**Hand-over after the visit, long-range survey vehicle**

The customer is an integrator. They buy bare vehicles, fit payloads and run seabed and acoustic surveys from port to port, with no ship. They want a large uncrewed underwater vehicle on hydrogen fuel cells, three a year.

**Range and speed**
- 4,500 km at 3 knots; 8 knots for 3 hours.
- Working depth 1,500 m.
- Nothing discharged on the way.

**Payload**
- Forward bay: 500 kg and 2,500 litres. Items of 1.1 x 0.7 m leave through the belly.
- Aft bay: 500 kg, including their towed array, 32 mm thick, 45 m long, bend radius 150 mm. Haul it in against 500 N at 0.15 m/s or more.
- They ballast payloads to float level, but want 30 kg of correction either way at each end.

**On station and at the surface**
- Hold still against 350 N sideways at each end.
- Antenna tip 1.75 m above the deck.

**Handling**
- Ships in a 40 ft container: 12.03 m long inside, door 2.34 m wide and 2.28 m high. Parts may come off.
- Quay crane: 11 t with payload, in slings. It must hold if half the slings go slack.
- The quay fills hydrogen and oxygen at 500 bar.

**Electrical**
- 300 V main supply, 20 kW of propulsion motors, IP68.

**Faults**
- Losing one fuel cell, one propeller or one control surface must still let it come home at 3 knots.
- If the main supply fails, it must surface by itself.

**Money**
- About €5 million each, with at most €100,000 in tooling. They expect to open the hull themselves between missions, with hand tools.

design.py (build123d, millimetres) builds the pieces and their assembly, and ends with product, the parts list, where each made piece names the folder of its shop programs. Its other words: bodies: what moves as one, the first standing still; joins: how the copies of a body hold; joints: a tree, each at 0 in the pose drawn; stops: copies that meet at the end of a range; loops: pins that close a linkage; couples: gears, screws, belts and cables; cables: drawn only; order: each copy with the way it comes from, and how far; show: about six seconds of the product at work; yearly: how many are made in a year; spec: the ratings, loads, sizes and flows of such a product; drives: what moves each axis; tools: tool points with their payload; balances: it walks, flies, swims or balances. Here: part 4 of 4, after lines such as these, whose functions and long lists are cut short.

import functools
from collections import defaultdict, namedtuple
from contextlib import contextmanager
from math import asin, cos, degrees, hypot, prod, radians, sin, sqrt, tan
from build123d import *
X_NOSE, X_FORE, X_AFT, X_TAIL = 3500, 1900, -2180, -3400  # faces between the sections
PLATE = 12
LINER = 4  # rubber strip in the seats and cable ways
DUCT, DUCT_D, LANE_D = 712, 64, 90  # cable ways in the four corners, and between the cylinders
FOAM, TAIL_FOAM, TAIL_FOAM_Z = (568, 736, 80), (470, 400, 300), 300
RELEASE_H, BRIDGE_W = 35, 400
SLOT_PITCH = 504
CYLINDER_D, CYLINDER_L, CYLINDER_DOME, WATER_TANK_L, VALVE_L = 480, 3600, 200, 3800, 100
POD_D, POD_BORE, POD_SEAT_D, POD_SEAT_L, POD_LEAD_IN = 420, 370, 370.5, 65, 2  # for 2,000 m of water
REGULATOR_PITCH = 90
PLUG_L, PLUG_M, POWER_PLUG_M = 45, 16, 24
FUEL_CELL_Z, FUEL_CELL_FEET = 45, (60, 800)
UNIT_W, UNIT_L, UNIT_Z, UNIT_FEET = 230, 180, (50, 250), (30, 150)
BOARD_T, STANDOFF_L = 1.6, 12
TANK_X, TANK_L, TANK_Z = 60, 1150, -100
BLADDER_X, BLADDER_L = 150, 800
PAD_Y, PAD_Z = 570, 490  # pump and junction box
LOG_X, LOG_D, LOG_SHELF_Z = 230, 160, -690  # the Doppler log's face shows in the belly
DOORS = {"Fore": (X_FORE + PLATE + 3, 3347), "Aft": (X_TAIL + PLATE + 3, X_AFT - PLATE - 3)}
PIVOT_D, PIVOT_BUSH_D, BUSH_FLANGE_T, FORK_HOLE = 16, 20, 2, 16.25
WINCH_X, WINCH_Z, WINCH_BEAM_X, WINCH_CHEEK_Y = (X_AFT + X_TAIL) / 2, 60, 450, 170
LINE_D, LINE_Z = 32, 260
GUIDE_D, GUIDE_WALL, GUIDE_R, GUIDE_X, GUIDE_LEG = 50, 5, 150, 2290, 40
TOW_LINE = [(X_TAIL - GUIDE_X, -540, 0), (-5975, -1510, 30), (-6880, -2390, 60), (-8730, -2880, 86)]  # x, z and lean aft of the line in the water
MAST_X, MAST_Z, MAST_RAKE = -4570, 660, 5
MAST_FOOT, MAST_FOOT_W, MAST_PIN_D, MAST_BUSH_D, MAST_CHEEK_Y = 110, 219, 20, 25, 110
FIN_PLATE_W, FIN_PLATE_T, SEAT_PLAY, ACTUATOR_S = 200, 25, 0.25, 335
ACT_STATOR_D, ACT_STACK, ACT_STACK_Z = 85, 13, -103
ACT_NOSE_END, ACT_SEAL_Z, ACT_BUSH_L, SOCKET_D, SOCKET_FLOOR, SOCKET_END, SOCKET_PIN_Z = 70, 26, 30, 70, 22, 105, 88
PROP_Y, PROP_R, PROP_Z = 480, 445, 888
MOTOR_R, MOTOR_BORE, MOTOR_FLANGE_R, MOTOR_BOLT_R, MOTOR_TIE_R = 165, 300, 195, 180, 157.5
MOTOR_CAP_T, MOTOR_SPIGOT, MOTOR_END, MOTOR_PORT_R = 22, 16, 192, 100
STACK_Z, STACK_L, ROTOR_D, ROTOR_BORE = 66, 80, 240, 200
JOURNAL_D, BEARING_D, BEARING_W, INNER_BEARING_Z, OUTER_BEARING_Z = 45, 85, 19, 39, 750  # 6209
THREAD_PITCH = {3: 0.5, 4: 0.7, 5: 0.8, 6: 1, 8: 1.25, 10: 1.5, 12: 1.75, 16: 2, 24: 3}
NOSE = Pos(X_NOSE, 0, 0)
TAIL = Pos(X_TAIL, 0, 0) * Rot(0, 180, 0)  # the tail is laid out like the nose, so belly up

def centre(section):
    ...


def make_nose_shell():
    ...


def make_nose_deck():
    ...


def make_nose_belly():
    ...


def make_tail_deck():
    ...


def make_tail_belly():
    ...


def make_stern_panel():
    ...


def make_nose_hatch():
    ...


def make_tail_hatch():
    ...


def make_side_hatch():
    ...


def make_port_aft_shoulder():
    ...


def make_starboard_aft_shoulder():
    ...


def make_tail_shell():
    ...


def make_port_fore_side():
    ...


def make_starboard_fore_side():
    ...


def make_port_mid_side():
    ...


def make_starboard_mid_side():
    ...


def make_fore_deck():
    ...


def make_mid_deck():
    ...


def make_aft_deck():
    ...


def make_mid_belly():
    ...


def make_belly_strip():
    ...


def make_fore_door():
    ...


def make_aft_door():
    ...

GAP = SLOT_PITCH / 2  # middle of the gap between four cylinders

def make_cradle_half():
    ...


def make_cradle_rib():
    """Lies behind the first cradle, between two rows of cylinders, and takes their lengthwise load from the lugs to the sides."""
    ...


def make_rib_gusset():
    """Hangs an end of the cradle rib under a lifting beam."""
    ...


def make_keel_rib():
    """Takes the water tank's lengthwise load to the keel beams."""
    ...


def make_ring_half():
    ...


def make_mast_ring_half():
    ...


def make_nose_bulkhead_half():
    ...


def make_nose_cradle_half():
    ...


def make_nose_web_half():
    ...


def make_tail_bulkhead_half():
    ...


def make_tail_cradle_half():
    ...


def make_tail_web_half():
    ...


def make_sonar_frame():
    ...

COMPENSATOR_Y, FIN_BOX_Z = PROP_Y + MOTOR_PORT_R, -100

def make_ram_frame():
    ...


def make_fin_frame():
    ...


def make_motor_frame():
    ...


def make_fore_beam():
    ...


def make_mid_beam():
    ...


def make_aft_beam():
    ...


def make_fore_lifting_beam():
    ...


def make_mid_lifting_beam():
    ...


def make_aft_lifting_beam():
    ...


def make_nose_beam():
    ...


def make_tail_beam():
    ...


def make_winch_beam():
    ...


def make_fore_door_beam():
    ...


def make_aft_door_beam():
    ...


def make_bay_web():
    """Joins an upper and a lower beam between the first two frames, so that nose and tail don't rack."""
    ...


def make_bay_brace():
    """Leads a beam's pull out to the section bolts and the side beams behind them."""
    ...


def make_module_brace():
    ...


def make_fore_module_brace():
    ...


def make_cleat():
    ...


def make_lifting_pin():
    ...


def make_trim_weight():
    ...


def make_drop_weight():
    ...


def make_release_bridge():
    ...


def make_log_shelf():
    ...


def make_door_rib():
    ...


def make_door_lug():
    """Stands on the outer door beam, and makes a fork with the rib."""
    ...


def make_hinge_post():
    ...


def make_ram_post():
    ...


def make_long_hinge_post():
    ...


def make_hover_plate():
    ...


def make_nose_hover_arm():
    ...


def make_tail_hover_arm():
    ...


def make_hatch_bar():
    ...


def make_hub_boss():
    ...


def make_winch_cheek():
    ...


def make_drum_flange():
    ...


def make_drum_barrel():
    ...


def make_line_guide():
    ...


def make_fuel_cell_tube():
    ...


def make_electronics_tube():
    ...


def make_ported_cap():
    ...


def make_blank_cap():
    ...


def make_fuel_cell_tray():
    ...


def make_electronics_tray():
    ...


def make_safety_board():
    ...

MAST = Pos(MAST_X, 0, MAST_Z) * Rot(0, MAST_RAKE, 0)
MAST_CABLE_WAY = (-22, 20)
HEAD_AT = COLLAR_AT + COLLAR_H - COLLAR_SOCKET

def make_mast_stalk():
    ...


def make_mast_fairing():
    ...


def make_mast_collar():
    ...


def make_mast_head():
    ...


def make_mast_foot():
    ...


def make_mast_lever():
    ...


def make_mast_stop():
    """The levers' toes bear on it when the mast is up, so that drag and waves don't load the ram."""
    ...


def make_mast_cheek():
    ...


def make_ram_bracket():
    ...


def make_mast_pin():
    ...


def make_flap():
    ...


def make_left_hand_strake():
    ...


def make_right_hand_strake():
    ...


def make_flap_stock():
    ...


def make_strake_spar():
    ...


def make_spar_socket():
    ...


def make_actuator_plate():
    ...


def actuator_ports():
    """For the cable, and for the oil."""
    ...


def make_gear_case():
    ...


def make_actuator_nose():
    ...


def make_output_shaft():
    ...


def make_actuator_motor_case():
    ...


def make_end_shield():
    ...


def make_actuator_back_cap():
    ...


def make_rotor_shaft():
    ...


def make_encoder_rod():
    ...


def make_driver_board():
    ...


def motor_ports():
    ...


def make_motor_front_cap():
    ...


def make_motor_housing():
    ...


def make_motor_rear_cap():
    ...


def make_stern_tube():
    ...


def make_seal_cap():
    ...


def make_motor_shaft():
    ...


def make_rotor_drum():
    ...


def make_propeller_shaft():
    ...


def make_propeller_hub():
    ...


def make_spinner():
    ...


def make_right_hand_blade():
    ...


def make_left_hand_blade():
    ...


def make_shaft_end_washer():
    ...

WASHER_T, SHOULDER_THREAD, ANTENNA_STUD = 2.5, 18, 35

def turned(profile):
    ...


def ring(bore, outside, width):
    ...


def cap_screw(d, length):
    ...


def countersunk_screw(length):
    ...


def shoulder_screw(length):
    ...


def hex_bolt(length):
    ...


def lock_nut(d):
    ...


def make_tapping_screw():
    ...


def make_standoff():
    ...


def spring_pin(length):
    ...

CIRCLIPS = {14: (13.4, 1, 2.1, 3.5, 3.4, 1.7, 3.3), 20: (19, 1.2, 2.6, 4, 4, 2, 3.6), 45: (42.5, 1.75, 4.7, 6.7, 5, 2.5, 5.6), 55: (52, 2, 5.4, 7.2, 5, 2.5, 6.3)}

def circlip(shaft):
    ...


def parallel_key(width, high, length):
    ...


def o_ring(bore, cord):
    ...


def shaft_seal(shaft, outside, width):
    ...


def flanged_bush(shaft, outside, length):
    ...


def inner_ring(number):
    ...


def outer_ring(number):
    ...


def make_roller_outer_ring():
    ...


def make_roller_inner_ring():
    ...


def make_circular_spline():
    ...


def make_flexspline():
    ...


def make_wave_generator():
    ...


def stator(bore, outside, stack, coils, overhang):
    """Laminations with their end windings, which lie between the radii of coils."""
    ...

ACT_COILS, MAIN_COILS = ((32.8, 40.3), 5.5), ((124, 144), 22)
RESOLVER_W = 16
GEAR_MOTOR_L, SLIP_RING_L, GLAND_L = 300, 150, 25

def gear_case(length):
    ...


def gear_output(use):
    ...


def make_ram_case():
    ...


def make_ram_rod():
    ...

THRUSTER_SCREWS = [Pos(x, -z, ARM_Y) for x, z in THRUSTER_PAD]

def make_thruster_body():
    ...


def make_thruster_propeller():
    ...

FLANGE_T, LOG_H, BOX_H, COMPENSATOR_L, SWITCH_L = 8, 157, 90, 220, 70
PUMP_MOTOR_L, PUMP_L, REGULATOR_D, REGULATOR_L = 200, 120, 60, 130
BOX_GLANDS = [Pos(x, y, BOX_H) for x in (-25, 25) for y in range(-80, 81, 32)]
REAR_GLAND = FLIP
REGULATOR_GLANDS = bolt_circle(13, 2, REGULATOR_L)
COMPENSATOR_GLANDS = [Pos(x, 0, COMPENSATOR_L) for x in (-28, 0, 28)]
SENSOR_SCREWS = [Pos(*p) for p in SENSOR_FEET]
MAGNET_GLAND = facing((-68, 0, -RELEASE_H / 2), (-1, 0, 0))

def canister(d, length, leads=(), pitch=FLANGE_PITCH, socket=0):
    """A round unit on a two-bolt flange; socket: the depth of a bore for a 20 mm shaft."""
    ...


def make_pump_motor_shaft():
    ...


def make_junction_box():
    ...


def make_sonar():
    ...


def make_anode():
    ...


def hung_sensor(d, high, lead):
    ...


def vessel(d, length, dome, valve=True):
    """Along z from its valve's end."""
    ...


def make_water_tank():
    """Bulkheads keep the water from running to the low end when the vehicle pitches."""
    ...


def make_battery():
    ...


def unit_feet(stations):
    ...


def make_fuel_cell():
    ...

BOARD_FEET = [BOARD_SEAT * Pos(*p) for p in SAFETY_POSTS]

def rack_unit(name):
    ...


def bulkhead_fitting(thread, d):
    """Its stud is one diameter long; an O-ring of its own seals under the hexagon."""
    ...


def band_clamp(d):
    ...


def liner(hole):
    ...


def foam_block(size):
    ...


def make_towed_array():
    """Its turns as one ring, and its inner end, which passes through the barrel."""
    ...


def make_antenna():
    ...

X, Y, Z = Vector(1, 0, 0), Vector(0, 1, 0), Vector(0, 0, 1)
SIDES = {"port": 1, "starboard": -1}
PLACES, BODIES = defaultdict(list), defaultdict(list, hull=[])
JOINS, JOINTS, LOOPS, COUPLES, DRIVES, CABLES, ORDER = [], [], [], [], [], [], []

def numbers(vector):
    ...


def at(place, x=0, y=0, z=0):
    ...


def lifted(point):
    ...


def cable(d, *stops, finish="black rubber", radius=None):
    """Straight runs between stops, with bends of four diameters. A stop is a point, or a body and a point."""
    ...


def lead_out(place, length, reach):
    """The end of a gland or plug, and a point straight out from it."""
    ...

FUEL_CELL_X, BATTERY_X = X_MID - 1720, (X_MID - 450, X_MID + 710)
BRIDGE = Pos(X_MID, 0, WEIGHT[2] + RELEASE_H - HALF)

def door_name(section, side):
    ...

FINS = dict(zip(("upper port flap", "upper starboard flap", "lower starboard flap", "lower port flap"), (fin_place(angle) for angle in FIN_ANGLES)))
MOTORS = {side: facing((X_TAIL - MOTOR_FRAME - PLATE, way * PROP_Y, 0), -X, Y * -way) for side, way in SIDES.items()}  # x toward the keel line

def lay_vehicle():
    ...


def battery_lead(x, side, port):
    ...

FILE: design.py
def wire_power(fuel_ports, tail_ports, tail_box):
    """Fuel cells and batteries share one 300 V bus, which runs aft to the distributor and on to the two motors."""
    lane = lambda x, side, k: Vector(x, side * (GAP + (-18, 18, 0)[k]), -GAP + (-12, -12, 20)[k])
    for side in (1, -1):
        cell, first = lead_out(fuel_ports[side > 0][3], PLUG_L, 125), battery_lead(BATTERY_X[0], side, 2 - side)
        cable(16, *cell, lane(cell[1].X, side, 0), lane(first[1].X - 80, side, 0), *first[::-1])
        first, second = battery_lead(BATTERY_X[0], side, 1 + (side > 0)), battery_lead(BATTERY_X[1], side, 1 + (side > 0))
        cable(16, *first, lane(first[1].X, side, 1), lane(second[1].X, side, 1), *second[::-1])
    port, starboard = battery_lead(BATTERY_X[1], 1, 0), battery_lead(BATTERY_X[1], -1, 3)
    cable(16, *port, Vector(port[1].X, GAP + 20, -SLOT_PITCH - 270), Vector(port[1].X, -GAP - 20, -SLOT_PITCH - 270), *starboard[::-1])
    first, p = battery_lead(BATTERY_X[0], 1, 0), lambda x, y, z: at(TAIL, x, y, z)
    duct = lambda x, k=0: Vector(x, DUCT + 12 * k, -DUCT + 12 * k)
    cable(20, *first, lane(first[1].X - 130, 1, 2), lane(X_AFT + 90, 1, 2), Vector(X_AFT + 90, 330, -660), duct(X_AFT + 90), duct(X_TAIL - 140), p(140, 760, 300), *lead_out(tail_ports[1], PLUG_L, 90)[::-1])
    for k, (side, way) in enumerate(SIDES.items()):
        y, start = PAD_Y + 12 * way, lead_out(tail_ports[3 - k], PLUG_L, 115 + 25 * k)
        cable(18, *start, p(70 - 25 * k, y, PAD_Z), p(950, y, PAD_Z), p(1280, y - 60, 130), *([p(1400, -380, 130)] if way < 0 else []), p(1600, way * (PROP_Y - MOTOR_PORT_R), 0),
              at(MOTORS[side] * motor_ports()[0], z=PLUG_L))
    magnet = lead_out(BRIDGE * MAGNET_GLAND, GLAND_L, 150)
    cable(8, *magnet, Vector(magnet[1].X, GAP, magnet[1].Z), Vector(magnet[1].X, GAP, -GAP + 18), Vector(magnet[1].X - 200, 270, -GAP + 18), Vector(X_AFT + 45, 270, -GAP + 18), Vector(X_AFT + 45, 360, -620), duct(X_AFT + 45, 1.3), duct(X_TAIL - 70, 1.3),
          p(90, 800, 450), p(90, 800, -440), *lead_out(tail_box * BOX_GLANDS[8], GLAND_L, 145)[::-1])


def wire_modules(nose_box, tail_box, door_leads, winch_seats):
    outlet = lambda box, k, reach: lead_out(box * BOX_GLANDS[k], GLAND_L, reach)
    ram_end = lambda key, reach: [(door_leads[key][0], end) for end in lead_out(door_leads[key][1], 12, reach)[::-1]]
    cable(16, *outlet(nose_box, 8, 85), at(NOSE, 150, 770, -300), at(NOSE, 150, 770, 200), at(NOSE, 150, DUCT, 280), at(NOSE, 150, DUCT, DUCT), at(TAIL, 150, DUCT, -DUCT), *outlet(tail_box, 11, 85)[::-1])
    for side, k in ((1, 11), (-1, 4)):
        start = outlet(nose_box, k, 135)
        cable(10, *start, *([at(NOSE, 100, -450, -520)] if side < 0 else []), at(NOSE, 100, side * DUCT, -DUCT), Vector(X_FORE + 400, side * DUCT, -DUCT), Vector(X_FORE + 200, side * 520, -200), *ram_end(("Fore", side), 120))
    forward = lambda k, side, dz, x: [*outlet(tail_box, k, 60), *(at(TAIL, station, PAD_Y + 12 * side, dz - PAD_Z) for station in (60, -x))]
    for side, k in ((1, 9), (-1, 3)):
        cable(10, *forward(k, side, 12, 80), Vector(X_TAIL + 70, side * 520, 250), *ram_end(("Aft", side), 120))
    for seat, side, k, length in zip(winch_seats, (1, -1), (10, 4), (GEAR_MOTOR_L, SLIP_RING_L)):
        end = lead_out(seat, length + GLAND_L, 90)
        cable(12, *forward(k, side, -12, 140), *([Vector(X_TAIL + 150, end[1].Y, 400)] if side < 0 else []), *end[::-1])

def wire_tail(tail_box, fin_box, mast_lead):
    p = lambda x, y, z: at(TAIL, x, y, z)
    outlet = lambda k, reach: lead_out(fin_box * BOX_GLANDS[k], GLAND_L, reach)
    cable(14, *lead_out(tail_box * REAR_GLAND, GLAND_L, 520), p(1300, PAD_Y - 60, FIN_BOX_Z), *lead_out(fin_box * REAR_GLAND, GLAND_L, 160)[::-1])
    for fin, k in zip(FINS.values(), (8, 2, 5, 11)):
        start = lead_out(fin * Pos(0, 0, ACTUATOR_S) * actuator_ports()[0], PLUG_L, 40)
        cable(10, *start, start[1] + X * 175, *outlet(k, 70)[::-1])
    gland_end = [("mast ram", end) for end in lead_out(mast_lead, 12, 150)[::-1]]
    cable(10, *outlet(9, 50), p(1977, 340, -45), p(1700, 340, -45), *gland_end)
    heel = [("mast", at(MAST, *MAST_CABLE_WAY, z)) for z in (-MAST_FOOT / 2 - 35, HEAD_AT - 150)]
    cable(8, *outlet(3, 50), p(1977, -340, -45), p(1700, -340, -45), p(1500, 70, -330), Vector(MAST_X - 260, 70, 450), Vector(MAST_X - 200, 70, 620), *heel, ("mast", at(MAST, z=HEAD_AT - ANTENNA_STUD)))
    drum_top = Vector(WINCH_X, 0, -LINE_Z)
    cable(LINE_D, drum_top, p(GUIDE_X, 0, LINE_Z), p(GUIDE_X, 0, LINE_Z + 400), radius=GUIDE_R)
    CABLES[-1]["through"][-1:] = [["hull", lifted((x, 0, z)), numbers((-sin(radians(lean)), 0, -cos(radians(lean))))] for x, z, lean in TOW_LINE]


# ---------------------------------------------------------------- the list of pieces

HULL_PAINT, FLAP_PAINT, BARE, ANODISED, STAINLESS = "#1f2f40 paint", "#141a21 paint", "aluminium", "#3a3f45 paint", "stainless steel"
MADE = {
    ("ABS", HULL_PAINT): (
        "Nose shell", "Nose deck", "Nose belly", "Nose hatch", "Port fore side", "Starboard fore side", "Fore deck", "Fore door", "Belly strip", "Port mid side", "Starboard mid side",
        "Mid deck", "Mid belly", "Port aft shoulder", "Starboard aft shoulder", "Side hatch", "Aft deck", "Aft door", "Tail shell", "Tail deck", "Tail belly", "Tail hatch", "Stern panel",
        "Left hand strake", "Right hand strake"),
    ("ABS", FLAP_PAINT): ("Flap",),
    ("ABS", "#7f96ab paint"): ("Mast fairing",),
    ("HDPE", "#b4e03c plastic"): ("Mast head",),
    ("aluminium 5052-H32", BARE): (
        "Cradle half", "Ring half", "Mast ring half", "Nose bulkhead half", "Nose cradle half", "Nose web half", "Sonar frame", "Tail bulkhead half", "Tail cradle half", "Tail web half",
        "Ram frame", "Fin frame", "Motor frame", "Release bridge", "Log shelf", "Door rib", "Door lug", "Bay web", "Bay brace", "Module brace", "Hover plate", "Line guide", "Winch cheek", "Drum flange",
        "Fuel cell tray", "Electronics tray", "Mast lever", "Mast cheek", "Ram bracket", "Fore module brace", "Cradle rib", "Rib gusset", "Keel rib"),
    ("aluminium 6061-T6", BARE): (
        "Fore beam", "Mid beam", "Aft beam", "Fore lifting beam", "Mid lifting beam", "Aft lifting beam", "Nose beam", "Tail beam", "Winch beam", "Fore door beam", "Aft door beam",
        "Cleat", "Hinge post", "Long hinge post", "Ram post", "Hatch bar", "Hub boss", "Drum barrel", "Nose hover arm", "Tail hover arm", "Mast foot", "Mast stop", "Spar socket", "Actuator plate"),
    ("aluminium 6061-T6", "#7f96ab paint"): ("Mast stalk",),
    ("aluminium 6061-T6", "anodised aluminium"): (
        "Fuel cell tube", "Electronics tube", "Ported cap", "Blank cap", "Gear case", "Actuator nose", "Actuator motor case", "End shield", "Actuator back cap",
        "Motor front cap", "Motor housing", "Motor rear cap"),
    ("aluminium 6061-T6", FLAP_PAINT): ("Mast collar", "Stern tube", "Seal cap", "Propeller hub", "Spinner", "Right hand blade", "Left hand blade"),
    ("stainless steel 316", STAINLESS): (
        "Mast pin", "Strake spar", "Output shaft", "Rotor shaft", "Encoder rod", "Motor shaft", "Propeller shaft", "Shaft end washer"),
    ("stainless steel 17-4PH", STAINLESS): ("Flap stock",),  # bar in condition H1150
    ("stainless steel 17-4PH", FLAP_PAINT): ("Lifting pin",),  # bar in condition H1150
    ("mild steel S235", "grey steel"): ("Rotor drum",),
    ("mild steel S235", HULL_PAINT): ("Drop weight", "Trim weight"),
    ("FR4", "green plastic"): ("Driver board", "Safety board"),
}


def threads(places, d, depth, male=False):
    return [{"male": male, "d": d, "pitch": THREAD_PITCH[d], "from": numbers(at(place)), "to": numbers(at(place, z=-depth))} for place in places]


def unit(name, material, finish, grams, **more):
    return {"bought": name, "material": material, "finish": finish, "grams": grams, **more}


def standard(name, material="stainless steel 316", finish=STAINLESS):
    return {"bought": name, "material": material, "finish": finish}


ROLLER = "crossed roller ring 55 x 120 x 15 with through holes in both races, 29.5 kN"
REDUCER = "strain wave reducer, keyed high-torque size 32 cup kit, ratio 160, 178 N m, 484 peak"
ACT_MOTOR = "frameless torque motor 85 x 13, bore 51, 1.4 N m, 48 V 900 rpm, Hall sensors"
MAIN_MOTOR = "frameless torque motor 300 x 80, bore 200, 225 N m, 300 V 10 kW"
RESOLVER = "frameless resolver 72 x 16, bore 30"
RAMS = {kind: f"oil-filled subsea linear actuator 24 V {amps} A {force} kN, stroke 200, self-locking, with driver and position sensor" for kind, amps, force in (("Door", 5, 3), ("Mast", 12, 8))}
HOVER_MOTOR = "oil-filled planetary gear motor 48 V 150 W, 400 N m, with brake, encoder and driver"
WINCH_MOTOR = "oil-filled planetary gear motor 48 V 600 W, 400 N m, with brake, encoder and driver"
SLIP_RING = "oil-filled flanged slip ring with bearing shaft, 6 ways and 1 fibre"
THRUSTER = "ducted direct-drive thruster 300 mm, 300 V 2.5 kW, 450 N, with driver"
PUMP_MOTOR = "oil-filled brushless pump motor 300 V 1.2 kW, keyed shaft, with driver"
LINED_HOLES = {"Cylinder": CYLINDER_D + 2 * LINER, "Housing": POD_D + 2 * LINER, "Lane": LANE_D, "Duct": DUCT_D}
BOUGHT = {
    **{f"Screw {size}": standard(f"ISO4762 {size}") for size in (
        "M3x6", "M6x20", "M6x25", "M6x30", "M6x120", "M8x20", "M8x25", "M8x35", "M8x40", "M8x45", "M10x25", "M10x35", "M10x45", "M12x30")},
    **{name: standard(f"ISO4762 {size}", "alloy steel 12.9", "blackened steel") for name, size in (("Screw M5x20", "M5x20"), ("Screw M5x25", "M5x25"), ("Reducer screw", "M8x20"))},  # in oil
    "Skin screw": standard("ISO10642 M8x25", finish=HULL_PAINT),
    "Section bolt": standard("ISO4017 M16x45"),
    "Trim bolt": standard("ISO4017 M16x200"),
    "Section nut": standard("ISO7040 M16"),
    "Lock nut M12": standard("ISO7040 M12"),
    "Washer M12": standard("ISO7089 M12"),
    "Tapping screw": standard("TAPPING 4.8x32"),
    **{f"Shoulder screw 16x{length}": unit(f"shoulder screw 16 x {length}, M12, ISO 7379, A4-70", "stainless steel 316", STAINLESS, 45 + 1.6 * length, threads=threads([Pos()], 12, SHOULDER_THREAD, True)) for length in (30, 40, 50)},
    "Standoff": unit("brass board spacer M3 x 12 with stud", "brass", "brass", 2.7, threads=threads([Pos()], 3, 6, True) + threads([Pos(0, 0, STANDOFF_L)], 3, 6)),
    **{f"Spring pin 13x{length}": unit(f"slotted spring pin ISO 8752 13 x {length}, stainless", "stainless steel 316", STAINLESS, 0.62 * length) for length in (65, 80)},
    **{f"Circlip {d}": unit(f"shaft circlip DIN 471 {d} x {thick}, groove {seat} x {slot}", "stainless spring steel 301", STAINLESS, grams, flexible=True)
       for (d, (seat, thick, *_)), slot, grams in zip(CIRCLIPS.items(), (1.1, 1.3, 1.85, 2.15), (0.6, 1.3, 7.5, 11.4))},
    **{f"Key {size}": unit(f"parallel key DIN 6885 A {size}", "stainless steel 316", STAINLESS, grams) for size, grams in (("5x5x16", 3), ("12x8x63", 46), ("16x10x63", 75))},
    **{f"O-ring {size}": standard(f"ORING {size}", "rubber NBR", "black rubber") for size in ("80x3", "105x3", "115x3", "295x3", "362x5")},
    "Shaft seal 45": unit("rotary shaft seal 45 x 62 x 8, pressure type for 2 bar, FKM", "rubber FKM", "black rubber", 20),
    "Shaft seal 70": unit("rotary shaft seal 70 x 90 x 10, pressure type for 2 bar, FKM", "rubber FKM", "black rubber", 45),
    "Door bush": unit("flanged polymer bush 16 x 20 x 14", "acetal (POM)", "white plastic", 3),
    "Mast bush": unit("flanged polymer bush 20 x 25 x 32", "acetal (POM)", "white plastic", 8),
    "Stock bush": unit("polymer bush 70 x 78 x 30, bore 70.3 before it is pressed in", "acetal (POM)", "white plastic", 39),
    **{f"Bearing {number} {race} ring": unit(f"open deep groove ball bearing {number}, for oil", "bearing steel", "ground steel", grams * share)
       for number, grams in (("6002", 30), ("6003", 40), ("6209", 415)) for race, share in (("inner", 0.4), ("outer", 0.6))},
    "Roller outer ring": unit(ROLLER, "bearing steel", "ground steel", 631),
    "Roller inner ring": unit(ROLLER, "bearing steel", "ground steel", 369),
    "Circular spline": unit(REDUCER, "cast iron", "grey steel", 445),
    "Flexspline": unit(REDUCER, "alloy steel", "bright steel", 178),
    "Wave generator": unit(REDUCER, "bearing steel", "bright steel", 267),
    "Actuator stator": unit(ACT_MOTOR, "steel", "copper", 280),
    "Actuator rotor": unit(ACT_MOTOR, "steel", "grey steel", 120),
    "Encoder magnet": {"bought": "MAGNET 6x3"},
    "Main stator": unit(MAIN_MOTOR, "steel", "copper", 19000),
    "Main rotor": unit(MAIN_MOTOR, "steel", "grey steel", 8400),
    "Resolver stator": unit(RESOLVER, "steel", "copper", 200),
    "Resolver rotor": unit(RESOLVER, "steel", "grey steel", 100),
    **{f"{kind} ram case": unit(rating, "aluminium", ANODISED, 4200) for kind, rating in RAMS.items()},
    **{f"{kind} ram rod": unit(rating, "stainless steel 316", STAINLESS, 1100) for kind, rating in RAMS.items()},
    "Hover gear motor": unit(HOVER_MOTOR, "aluminium", ANODISED, 13000),
    "Hover gear motor shaft": unit(HOVER_MOTOR, "stainless steel 316", STAINLESS, 2100),
    "Winch gear motor": unit(WINCH_MOTOR, "aluminium", ANODISED, 15000),
    "Winch gear motor shaft": unit(WINCH_MOTOR, "stainless steel 316", STAINLESS, 2100),
    "Slip ring": unit(SLIP_RING, "aluminium", ANODISED, 5500),
    "Slip ring shaft": unit(SLIP_RING, "stainless steel 316", STAINLESS, 2100),
    "Hover thruster": unit(THRUSTER, "aluminium", ANODISED, 11000, threads=threads(THRUSTER_SCREWS, 10, 20)),
    "Hover propeller": unit(THRUSTER, "acetal (POM)", "black plastic", 1000),
    "Pump motor": unit(PUMP_MOTOR, "aluminium", ANODISED, 7500),
    "Pump motor shaft": unit(PUMP_MOTOR, "stainless steel 316", STAINLESS, 250),
    "Oil pump": unit("reversible piston pump 1.5 cm3, 350 bar, with load-holding and relief valves", "stainless steel 316", STAINLESS, 5500),
    "Buoyancy tank": unit("titanium oil tank 480 x 1150 for 200 bar outside, 150 L, half full", "titanium grade 5", "grey steel", 170000),
    "Bladder": unit("oil bladder 90 L in a perforated case 420 x 800, half full", "HDPE", "black plastic", 52000),
    "Compensator": unit("spring-loaded oil compensator 1 L, 0.7 bar, three outlets", "acetal (POM)", "black plastic", 2200),
    "Hydrogen cylinder": unit("metal-lined composite cylinder 480 x 3600, 490 L, 500 bar, with valve, holding 14.4 kg of hydrogen", "carbon fibre", "#2b2b2e plastic", 325000),
    "Oxygen cylinder": unit("metal-lined composite cylinder 480 x 3600, 490 L, 500 bar, with valve, holding 230 kg of oxygen", "carbon fibre", "#2f7d4f paint", 540000),
    "Water tank": unit("metal-lined composite cylinder 480 x 3800, 520 L in four cells, each fed through an orifice and a check valve, evacuated for product water", "carbon fibre", "#4a6d8c paint", 334000),
    "Gas regulator": unit("two-stage gas regulator 500 to 3 bar, with manifold, filling coupling, relief valve and normally closed 24 V valve", "stainless steel 316", STAINLESS, 2800),
    "Fuel cell": unit("hydrogen-oxygen membrane fuel cell unit 2 kW, 305 x 251 x 864, fan-cooled, with controller, hydrogen and leak sensors and fused 300 V converter", "aluminium", BARE, 45000, threads=threads(unit_feet(FUEL_CELL_FEET), 8, 18)),
    "Battery": unit("subsea lithium-ion battery 300 V 12.5 kWh with protection, fuse, thermistors and contactor", "aluminium", "#d9822b paint", 190000),
    **{name: unit(rating, "aluminium", BARE, grams, threads=threads(unit_feet(UNIT_FEET), 8, 18) + (threads(BOARD_FEET, 3, 8) if name == "Power distributor" else [])) for name, rating, grams in (
        ("Vehicle computer", "vehicle, backup and payload computers with network switch and leak sensor, 24 V 120 W", 7000),
        ("Inertial navigator", "fibre-optic inertial navigator, 24 V 20 W", 9000),
        ("Propulsion inverter", "fan-cooled dual inverter 300 V, 2 x 70 A peak, resolver inputs", 11000),
        ("Power distributor", "power distributor 300 V to 48 V 60 A and 24 V 40 A, with fuses, contactors, insulation monitor, leak sensor and standby battery", 9000))},
    "Junction box": unit("oil-filled junction box, 13 glands, fused", "acetal (POM)", "black plastic", 2600),
    "Stop switch": unit("magnet-operated subsea stop switch 24 V", "acetal (POM)", "red plastic", 500),
    "Sonar": unit("forward-looking avoidance sonar 24 V 30 W", "aluminium", "black plastic", 7000),
    "Acoustic modem": unit("long-range acoustic modem 24 V 60 W", "aluminium", "black plastic", 3000),
    "Doppler log": unit("Doppler velocity log 24 V 10 W, with depth sensor for 300 bar", "titanium grade 2", "#5d8fb5 plastic", 6500, threads=threads(SENSOR_SCREWS, 8, 16)),
    "Release magnet": unit("permanent holding magnet with release coil 24 V, 6 kN", "steel", "zinc steel", 4000, threads=threads(SENSOR_SCREWS, 8, 16)),
    "Antenna": unit("subsea antenna for satellite positioning, satellite link and 2.4 GHz radio, with beacon", "ABS", "white plastic", 1800, threads=threads([Pos()], 24, ANTENNA_STUD, True)),
    "Anode": unit("aluminium alloy anode 1 kg, bolt-on", "aluminium", "grey steel", 1100),
    "Towed array": unit("towed array cable 32 mm, 45 m, wound", "TPU", "black rubber", 37000),
    **{name: unit(rating, "stainless steel 316", finish, grams, threads=threads([Pos()], thread, thread, True)) for name, rating, finish, grams, thread in (
        ("Connector", "wet-mate bulkhead connector M16, 10 A, with O-ring and plug", "black rubber", 120, PLUG_M),
        ("Power connector", "wet-mate hybrid bulkhead connector M24, 70 A, with O-ring and plug", "black rubber", 330, POWER_PLUG_M),
        ("Tube union", "straight hose union M16 with O-ring", STAINLESS, 90, PLUG_M),
        ("Gas union", "bulkhead tube union M24 with O-ring, for 8 mm tube", STAINLESS, 220, POWER_PLUG_M))},
    **{f"{kind} liner": unit(f"EPDM strip 12 x 4, cut for a hole of {hole}", "rubber EPDM", "black rubber", round(0.18 * hole)) for kind, hole in LINED_HOLES.items()},
    **{name: unit(f"syntactic foam block {' x '.join(map(str, size))}, 430 kg/m3, for 2,000 m", "syntactic foam", "#e6c230 plastic", round(430e-6 * prod(size)))
       for name, size in (("Foam block", FOAM), ("Tail foam block", TAIL_FOAM))},
    **{f"Band clamp {d}": unit(f"sprung, rubber-lined T-bolt band clamp {d} x 40 with M12 mounting lug", "stainless steel 316", STAINLESS, 2.8 * d) for d in (POD_D, CYLINDER_D)},
}


def folder(name):
    return name.lower().replace(" ", "_")


def copies(name, piece):
    return [place * piece for place in PLACES[name]]


lay_vehicle()

if __name__ == "__main__":
    assembly = Compound(children=[
        *copies("Nose shell", make_nose_shell()),  # Nose shell
        *copies("Nose deck", make_nose_deck()),  # Nose deck
        *copies("Nose belly", make_nose_belly()),  # Nose belly
        *copies("Nose hatch", make_nose_hatch()),  # Nose hatch
        *copies("Port fore side", make_port_fore_side()),  # Port fore side
        *copies("Starboard fore side", make_starboard_fore_side()),  # Starboard fore side
        *copies("Fore deck", make_fore_deck()),  # Fore deck
        *copies("Fore door", make_fore_door()),  # Fore door
        *copies("Belly strip", make_belly_strip()),  # Belly strip
        *copies("Port mid side", make_port_mid_side()),  # Port mid side
        *copies("Starboard mid side", make_starboard_mid_side()),  # Starboard mid side
        *copies("Mid deck", make_mid_deck()),  # Mid deck
        *copies("Mid belly", make_mid_belly()),  # Mid belly
        *copies("Port aft shoulder", make_port_aft_shoulder()),  # Port aft shoulder
        *copies("Starboard aft shoulder", make_starboard_aft_shoulder()),  # Starboard aft shoulder
        *copies("Side hatch", make_side_hatch()),  # Side hatch
        *copies("Aft deck", make_aft_deck()),  # Aft deck
        *copies("Aft door", make_aft_door()),  # Aft door
        *copies("Tail shell", make_tail_shell()),  # Tail shell
        *copies("Tail deck", make_tail_deck()),  # Tail deck
        *copies("Tail belly", make_tail_belly()),  # Tail belly
        *copies("Tail hatch", make_tail_hatch()),  # Tail hatch
        *copies("Stern panel", make_stern_panel()),  # Stern panel
        *copies("Left hand strake", make_left_hand_strake()),  # Left hand strake
        *copies("Right hand strake", make_right_hand_strake()),  # Right hand strake
        *copies("Flap", make_flap()),  # Flap
        *copies("Mast fairing", make_mast_fairing()),  # Mast fairing
        *copies("Mast head", make_mast_head()),  # Mast head
        *copies("Cradle half", make_cradle_half()),  # Cradle half
        *copies("Ring half", make_ring_half()),  # Ring half
        *copies("Mast ring half", make_mast_ring_half()),  # Mast ring half
        *copies("Nose bulkhead half", make_nose_bulkhead_half()),  # Nose bulkhead half
        *copies("Nose cradle half", make_nose_cradle_half()),  # Nose cradle half
        *copies("Nose web half", make_nose_web_half()),  # Nose web half
        *copies("Sonar frame", make_sonar_frame()),  # Sonar frame
        *copies("Tail bulkhead half", make_tail_bulkhead_half()),  # Tail bulkhead half
        *copies("Tail cradle half", make_tail_cradle_half()),  # Tail cradle half
        *copies("Tail web half", make_tail_web_half()),  # Tail web half
        *copies("Ram frame", make_ram_frame()),  # Ram frame
        *copies("Fin frame", make_fin_frame()),  # Fin frame
        *copies("Motor frame", make_motor_frame()),  # Motor frame
        *copies("Release bridge", make_release_bridge()),  # Release bridge
        *copies("Log shelf", make_log_shelf()),  # Log shelf
        *copies("Door rib", make_door_rib()),  # Door rib
        *copies("Door lug", make_door_lug()),  # Door lug
        *copies("Bay web", make_bay_web()),  # Bay web
        *copies("Bay brace", make_bay_brace()),  # Bay brace
        *copies("Module brace", make_module_brace()),  # Module brace
        *copies("Fore module brace", make_fore_module_brace()),  # Fore module brace
        *copies("Cradle rib", make_cradle_rib()),  # Cradle rib
        *copies("Rib gusset", make_rib_gusset()),  # Rib gusset
        *copies("Keel rib", make_keel_rib()),  # Keel rib
        *copies("Hover plate", make_hover_plate()),  # Hover plate
        *copies("Line guide", make_line_guide()),  # Line guide
        *copies("Winch cheek", make_winch_cheek()),  # Winch cheek
        *copies("Drum flange", make_drum_flange()),  # Drum flange
        *copies("Fuel cell tray", make_fuel_cell_tray()),  # Fuel cell tray
        *copies("Electronics tray", make_electronics_tray()),  # Electronics tray
        *copies("Mast lever", make_mast_lever()),  # Mast lever
        *copies("Mast cheek", make_mast_cheek()),  # Mast cheek
        *copies("Mast stop", make_mast_stop()),  # Mast stop
        *copies("Ram bracket", make_ram_bracket()),  # Ram bracket
        *copies("Fore beam", make_fore_beam()),  # Fore beam
        *copies("Mid beam", make_mid_beam()),  # Mid beam
        *copies("Aft beam", make_aft_beam()),  # Aft beam
        *copies("Fore lifting beam", make_fore_lifting_beam()),  # Fore lifting beam
        *copies("Mid lifting beam", make_mid_lifting_beam()),  # Mid lifting beam
        *copies("Aft lifting beam", make_aft_lifting_beam()),  # Aft lifting beam
        *copies("Nose beam", make_nose_beam()),  # Nose beam
        *copies("Tail beam", make_tail_beam()),  # Tail beam
        *copies("Winch beam", make_winch_beam()),  # Winch beam
        *copies("Fore door beam", make_fore_door_beam()),  # Fore door beam
        *copies("Aft door beam", make_aft_door_beam()),  # Aft door beam
        *copies("Cleat", make_cleat()),  # Cleat
        *copies("Hinge post", make_hinge_post()),  # Hinge post
        *copies("Long hinge post", make_long_hinge_post()),  # Long hinge post
        *copies("Ram post", make_ram_post()),  # Ram post
        *copies("Hatch bar", make_hatch_bar()),  # Hatch bar
        *copies("Hub boss", make_hub_boss()),  # Hub boss
        *copies("Drum barrel", make_drum_barrel()),  # Drum barrel
        *copies("Nose hover arm", make_nose_hover_arm()),  # Nose hover arm
        *copies("Tail hover arm", make_tail_hover_arm()),  # Tail hover arm
        *copies("Mast foot", make_mast_foot()),  # Mast foot
        *copies("Spar socket", make_spar_socket()),  # Spar socket
        *copies("Actuator plate", make_actuator_plate()),  # Actuator plate
        *copies("Mast stalk", make_mast_stalk()),  # Mast stalk
        *copies("Fuel cell tube", make_fuel_cell_tube()),  # Fuel cell tube
        *copies("Electronics tube", make_electronics_tube()),  # Electronics tube
        *copies("Ported cap", make_ported_cap()),  # Ported cap
        *copies("Blank cap", make_blank_cap()),  # Blank cap
        *copies("Gear case", make_gear_case()),  # Gear case
        *copies("Actuator nose", make_actuator_nose()),  # Actuator nose
        *copies("Actuator motor case", make_actuator_motor_case()),  # Actuator motor case
        *copies("End shield", make_end_shield()),  # End shield
        *copies("Actuator back cap", make_actuator_back_cap()),  # Actuator back cap
        *copies("Motor front cap", make_motor_front_cap()),  # Motor front cap
        *copies("Motor housing", make_motor_housing()),  # Motor housing
        *copies("Motor rear cap", make_motor_rear_cap()),  # Motor rear cap
        *copies("Mast collar", make_mast_collar()),  # Mast collar
        *copies("Stern tube", make_stern_tube()),  # Stern tube
        *copies("Seal cap", make_seal_cap()),  # Seal cap
        *copies("Propeller hub", make_propeller_hub()),  # Propeller hub
        *copies("Spinner", make_spinner()),  # Spinner
        *copies("Right hand blade", make_right_hand_blade()),  # Right hand blade
        *copies("Left hand blade", make_left_hand_blade()),  # Left hand blade
        *copies("Mast pin", make_mast_pin()),  # Mast pin
        *copies("Flap stock", make_flap_stock()),  # Flap stock
        *copies("Strake spar", make_strake_spar()),  # Strake spar
        *copies("Output shaft", make_output_shaft()),  # Output shaft
        *copies("Rotor shaft", make_rotor_shaft()),  # Rotor shaft
        *copies("Encoder rod", make_encoder_rod()),  # Encoder rod
        *copies("Motor shaft", make_motor_shaft()),  # Motor shaft
        *copies("Propeller shaft", make_propeller_shaft()),  # Propeller shaft
        *copies("Shaft end washer", make_shaft_end_washer()),  # Shaft end washer
        *copies("Lifting pin", make_lifting_pin()),  # Lifting pin
        *copies("Rotor drum", make_rotor_drum()),  # Rotor drum
        *copies("Drop weight", make_drop_weight()),  # Drop weight
        *copies("Trim weight", make_trim_weight()),  # Trim weight
        *copies("Driver board", make_driver_board()),  # Driver board
        *copies("Safety board", make_safety_board()),  # Safety board
        *copies("Screw M3x6", cap_screw(3, 6)),  # Screw M3x6
        *copies("Screw M6x20", cap_screw(6, 20)),  # Screw M6x20
        *copies("Screw M6x25", cap_screw(6, 25)),  # Screw M6x25
        *copies("Screw M6x30", cap_screw(6, 30)),  # Screw M6x30
        *copies("Screw M6x120", cap_screw(6, 120)),  # Screw M6x120
        *copies("Screw M8x20", cap_screw(8, 20)),  # Screw M8x20
        *copies("Screw M8x25", cap_screw(8, 25)),  # Screw M8x25
        *copies("Screw M8x35", cap_screw(8, 35)),  # Screw M8x35
        *copies("Screw M8x40", cap_screw(8, 40)),  # Screw M8x40
        *copies("Screw M8x45", cap_screw(8, 45)),  # Screw M8x45
        *copies("Screw M10x25", cap_screw(10, 25)),  # Screw M10x25
        *copies("Screw M10x35", cap_screw(10, 35)),  # Screw M10x35
        *copies("Screw M10x45", cap_screw(10, 45)),  # Screw M10x45
        *copies("Screw M12x30", cap_screw(12, 30)),  # Screw M12x30
        *copies("Screw M5x20", cap_screw(5, 20)),  # Screw M5x20
        *copies("Screw M5x25", cap_screw(5, 25)),  # Screw M5x25
        *copies("Reducer screw", cap_screw(8, 20)),  # Reducer screw
        *copies("Skin screw", countersunk_screw(25)),  # Skin screw
        *copies("Section bolt", hex_bolt(45)),  # Section bolt
        *copies("Trim bolt", hex_bolt(200)),  # Trim bolt
        *copies("Section nut", lock_nut(16)),  # Section nut
        *copies("Lock nut M12", lock_nut(12)),  # Lock nut M12
        *copies("Washer M12", ring(13, 24, WASHER_T)),  # Washer M12
        *copies("Tapping screw", make_tapping_screw()),  # Tapping screw
        *copies("Shoulder screw 16x30", shoulder_screw(30)),  # Shoulder screw 16x30
        *copies("Shoulder screw 16x40", shoulder_screw(40)),  # Shoulder screw 16x40
        *copies("Shoulder screw 16x50", shoulder_screw(50)),  # Shoulder screw 16x50
        *copies("Standoff", make_standoff()),  # Standoff
        *copies("Spring pin 13x65", spring_pin(65)),  # Spring pin 13x65
        *copies("Spring pin 13x80", spring_pin(80)),  # Spring pin 13x80
        *copies("Circlip 14", circlip(14)),  # Circlip 14
        *copies("Circlip 20", circlip(20)),  # Circlip 20
        *copies("Circlip 45", circlip(45)),  # Circlip 45
        *copies("Circlip 55", circlip(55)),  # Circlip 55
        *copies("Key 5x5x16", parallel_key(5, 5, 16)),  # Key 5x5x16
        *copies("Key 12x8x63", parallel_key(12, 8, 63)),  # Key 12x8x63
        *copies("Key 16x10x63", parallel_key(16, 10, 63)),  # Key 16x10x63
        *copies("O-ring 80x3", o_ring(80, 3)),  # O-ring 80x3
        *copies("O-ring 105x3", o_ring(105, 3)),  # O-ring 105x3
        *copies("O-ring 115x3", o_ring(115, 3)),  # O-ring 115x3
        *copies("O-ring 295x3", o_ring(295, 3)),  # O-ring 295x3
        *copies("O-ring 362x5", o_ring(362, 5)),  # O-ring 362x5
        *copies("Shaft seal 45", shaft_seal(JOURNAL_D, 62, 8)),  # Shaft seal 45
        *copies("Shaft seal 70", shaft_seal(SOCKET_D, 90, 10)),  # Shaft seal 70
        *copies("Door bush", flanged_bush(PIVOT_D, PIVOT_BUSH_D, PLATE)),  # Door bush
        *copies("Mast bush", flanged_bush(MAST_PIN_D, MAST_BUSH_D, 30)),  # Mast bush
        *copies("Stock bush", ring(SOCKET_D + 0.3, 78.08, ACT_BUSH_L)),  # Stock bush
        *copies("Bearing 6002 inner ring", inner_ring("6002")),  # Bearing 6002 inner ring
        *copies("Bearing 6002 outer ring", outer_ring("6002")),  # Bearing 6002 outer ring
        *copies("Bearing 6003 inner ring", inner_ring("6003")),  # Bearing 6003 inner ring
        *copies("Bearing 6003 outer ring", outer_ring("6003")),  # Bearing 6003 outer ring
        *copies("Bearing 6209 inner ring", inner_ring("6209")),  # Bearing 6209 inner ring
        *copies("Bearing 6209 outer ring", outer_ring("6209")),  # Bearing 6209 outer ring
        *copies("Roller outer ring", make_roller_outer_ring()),  # Roller outer ring
        *copies("Roller inner ring", make_roller_inner_ring()),  # Roller inner ring
        *copies("Circular spline", make_circular_spline()),  # Circular spline
        *copies("Flexspline", make_flexspline()),  # Flexspline
        *copies("Wave generator", make_wave_generator()),  # Wave generator
        *copies("Actuator stator", stator(63, ACT_STATOR_D, ACT_STACK, *ACT_COILS)),  # Actuator stator
        *copies("Actuator rotor", ring(51, 61.8, ACT_STACK + 4)),  # Actuator rotor
        *copies("Encoder magnet", turned([(0, 0), (3, 0, 0.15), (3, 3, 0.15), (0, 3)])),  # Encoder magnet
        *copies("Main stator", stator(ROTOR_D + 2, MOTOR_BORE, STACK_L, *MAIN_COILS)),  # Main stator
        *copies("Main rotor", ring(ROTOR_BORE, ROTOR_D, STACK_L)),  # Main rotor
        *copies("Resolver stator", ring(49, 72, RESOLVER_W)),  # Resolver stator
        *copies("Resolver rotor", ring(30, 48, RESOLVER_W)),  # Resolver rotor
        *copies("Door ram case", make_ram_case()),  # Door ram case
        *copies("Mast ram case", make_ram_case()),  # Mast ram case
        *copies("Door ram rod", make_ram_rod()),  # Door ram rod
        *copies("Mast ram rod", make_ram_rod()),  # Mast ram rod
        *copies("Hover gear motor", gear_case(GEAR_MOTOR_L)),  # Hover gear motor
        *copies("Hover gear motor shaft", gear_output("hover")),  # Hover gear motor shaft
        *copies("Winch gear motor", gear_case(GEAR_MOTOR_L)),  # Winch gear motor
        *copies("Winch gear motor shaft", gear_output("winch")),  # Winch gear motor shaft
        *copies("Slip ring", gear_case(SLIP_RING_L)),  # Slip ring
        *copies("Slip ring shaft", gear_output("winch")),  # Slip ring shaft
        *copies("Hover thruster", make_thruster_body()),  # Hover thruster
        *copies("Hover propeller", make_thruster_propeller()),  # Hover propeller
        *copies("Pump motor", canister(110, PUMP_MOTOR_L, socket=61)),  # Pump motor
        *copies("Pump motor shaft", make_pump_motor_shaft()),  # Pump motor shaft
        *copies("Oil pump", canister(100, PUMP_L, socket=32)),  # Oil pump
        *copies("Buoyancy tank", vessel(CYLINDER_D, TANK_L, 150, valve=False)),  # Buoyancy tank
        *copies("Bladder", vessel(POD_D, BLADDER_L, 150, valve=False)),  # Bladder
        *copies("Compensator", canister(100, COMPENSATOR_L, COMPENSATOR_GLANDS)),  # Compensator
        *copies("Hydrogen cylinder", vessel(CYLINDER_D, CYLINDER_L, CYLINDER_DOME)),  # Hydrogen cylinder
        *copies("Oxygen cylinder", vessel(CYLINDER_D, CYLINDER_L, CYLINDER_DOME)),  # Oxygen cylinder
        *copies("Water tank", make_water_tank()),  # Water tank
        *copies("Gas regulator", canister(REGULATOR_D, REGULATOR_L, REGULATOR_GLANDS, REGULATOR_PITCH)),  # Gas regulator
        *copies("Fuel cell", make_fuel_cell()),  # Fuel cell
        *copies("Battery", make_battery()),  # Battery
        *copies("Vehicle computer", rack_unit("Vehicle computer")),  # Vehicle computer
        *copies("Inertial navigator", rack_unit("Inertial navigator")),  # Inertial navigator
        *copies("Propulsion inverter", rack_unit("Propulsion inverter")),  # Propulsion inverter
        *copies("Power distributor", rack_unit("Power distributor")),  # Power distributor
        *copies("Junction box", make_junction_box()),  # Junction box
        *copies("Stop switch", canister(80, SWITCH_L)),  # Stop switch
        *copies("Sonar", make_sonar()),  # Sonar
        *copies("Acoustic modem", canister(100, 90, [REAR_GLAND])),  # Acoustic modem
        *copies("Doppler log", hung_sensor(LOG_D, LOG_H, Pos())),  # Doppler log
        *copies("Release magnet", hung_sensor(140, RELEASE_H, MAGNET_GLAND)),  # Release magnet
        *copies("Antenna", make_antenna()),  # Antenna
        *copies("Anode", make_anode()),  # Anode
        *copies("Towed array", make_towed_array()),  # Towed array
        *copies("Connector", bulkhead_fitting(PLUG_M, 23)),  # Connector
        *copies("Power connector", bulkhead_fitting(POWER_PLUG_M, 34)),  # Power connector
        *copies("Tube union", bulkhead_fitting(PLUG_M, 17)),  # Tube union
        *copies("Gas union", bulkhead_fitting(POWER_PLUG_M, 17)),  # Gas union
        *copies("Cylinder liner", liner(LINED_HOLES["Cylinder"])),  # Cylinder liner
        *copies("Housing liner", liner(LINED_HOLES["Housing"])),  # Housing liner
        *copies("Lane liner", liner(LINED_HOLES["Lane"])),  # Lane liner
        *copies("Duct liner", liner(LINED_HOLES["Duct"])),  # Duct liner
        *copies("Foam block", foam_block(FOAM)),  # Foam block
        *copies("Tail foam block", foam_block(TAIL_FOAM)),  # Tail foam block
        *copies("Band clamp 420", band_clamp(POD_D)),  # Band clamp 420
        *copies("Band clamp 480", band_clamp(CYLINDER_D)),  # Band clamp 480
    ])

FLAPS = list(FINS)
ALL_DOORS = [door_name(section, side) for section in DOORS for side in (1, -1)]
HOVER_ARMS = ("nose hover arm", "tail hover arm")


def running(turns, *more):
    return dict.fromkeys(("port propeller", "starboard propeller", *more), 360 * turns)


product = {
    "name": "Extra-large fuel cell underwater vehicle",
    "yearly": 3,
    "pieces": {**{name: {"folder": folder(name), "material": material, "finish": finish} for (material, finish), names in MADE.items() for name in names}, **BOUGHT},
    "bodies": dict(BODIES),
    # Welds are TIG fillets. Glue is epoxy, contact cement under the liners, and retaining compound in the motors.
    # Every screw in a tapped hole goes in with medium threadlocker.
    "joins": JOINS,
    "joints": JOINTS,
    "stops": [{"joint": "mast", "at": 0, "between": ["Mast lever-1", "Mast stop-1"]}],
    "loops": LOOPS,
    "couples": COUPLES,
    "drives": DRIVES,
    "tools": [{"on": f"{section} beam-1", "at": lifted((centre(section), 0, 0)), "payload_kg": 500} for section in DOORS],
    "balances": True,
    # Rails, all isolated from the frame:
    #   300 V 70 A   two fuel cells and four batteries on one bus, 20 mm cable through the lower port duct to the power distributor
    #   300 V 25 A   power distributor, to the tail junction box, and from there by the upper port duct to the nose box
    #   48 V 60 A    power distributor, in the same cables, and on to the fin box
    #   24 V 40 A    power distributor and its standby battery, in the same cables, with CAN and Ethernet
    # Loads:
    #   propulsion motors and resolvers   dual inverter, 70 A peak each, one 18 mm cable each
    #   flap motors, Hall sensors, output encoders   driver board in each actuator, 48 V 10 A peak, 10 mm cable from the fin box
    #   hover thrusters and pump motors   their own drivers, 300 V, 12 mm cables from their bay's box; the oil moved is counted from the pump's turns
    #   hover gear motors and brakes   their own drivers, 48 V, 12 mm cables from their bay's box
    #   winch gear motor and brake, slip ring   48 V, 12 mm cables from the tail box
    #   door rams and mast ram   their own drivers, 24 V, 5 A and 12 A, 10 mm cables from the nose, tail and fin boxes
    #   sonar, modem, Doppler log, antenna   24 V, to the vehicle computer in the nose pod
    #   stop switches, leak and gas alarms   in series into the safety board, whose relays drop the drive contactors and the gas valves
    #   gas valves and release magnet   24 V from the safety board, 8 mm cables from the tail box
    "cables": CABLES,
    "order": ORDER,
    "show": [
        {"move": {"mast": 90 - MAST_RAKE, **dict(zip(FLAPS, (25, -25, -25, 25))), **running(2, "nose pump", "tail pump"), "winch": 120}, "seconds": 1.6, "steady": True},
        {"move": {**dict(zip(FLAPS, (-25, 25, 25, -25))), **running(4), "winch": 240}, "seconds": 1.2, "steady": True},
        {"move": {**dict.fromkeys(FLAPS, 0), **dict.fromkeys((*HOVER_ARMS, *ALL_DOORS), 90), **running(5)}, "seconds": 1.3},
        {"move": {"nose hover propeller": 1080, "tail hover propeller": 1080, "nose pump": 1440, "tail pump": 1440}, "seconds": 0.9, "steady": True},
        {"move": {**dict.fromkeys((*HOVER_ARMS, *ALL_DOORS, "mast", "winch"), 0), **running(7)}, "seconds": 1.6},
    ],
    # Afloat it weighs what it displaces, 8,650 kg, with its centre of buoyancy 94 mm over its centre of mass; the pumps trim 40 kg each way at each end.
    # 58 kg of hydrogen and the batteries give 1,320 kWh: 5,200 km at 3 knots and 1.4 kW. The depth of 2,000 m is an estimate.
    "spec": {"size": [11900, None, None], "grams": 8_000_000, "volts": 300, "watts": 20000, "ip": 68},
}
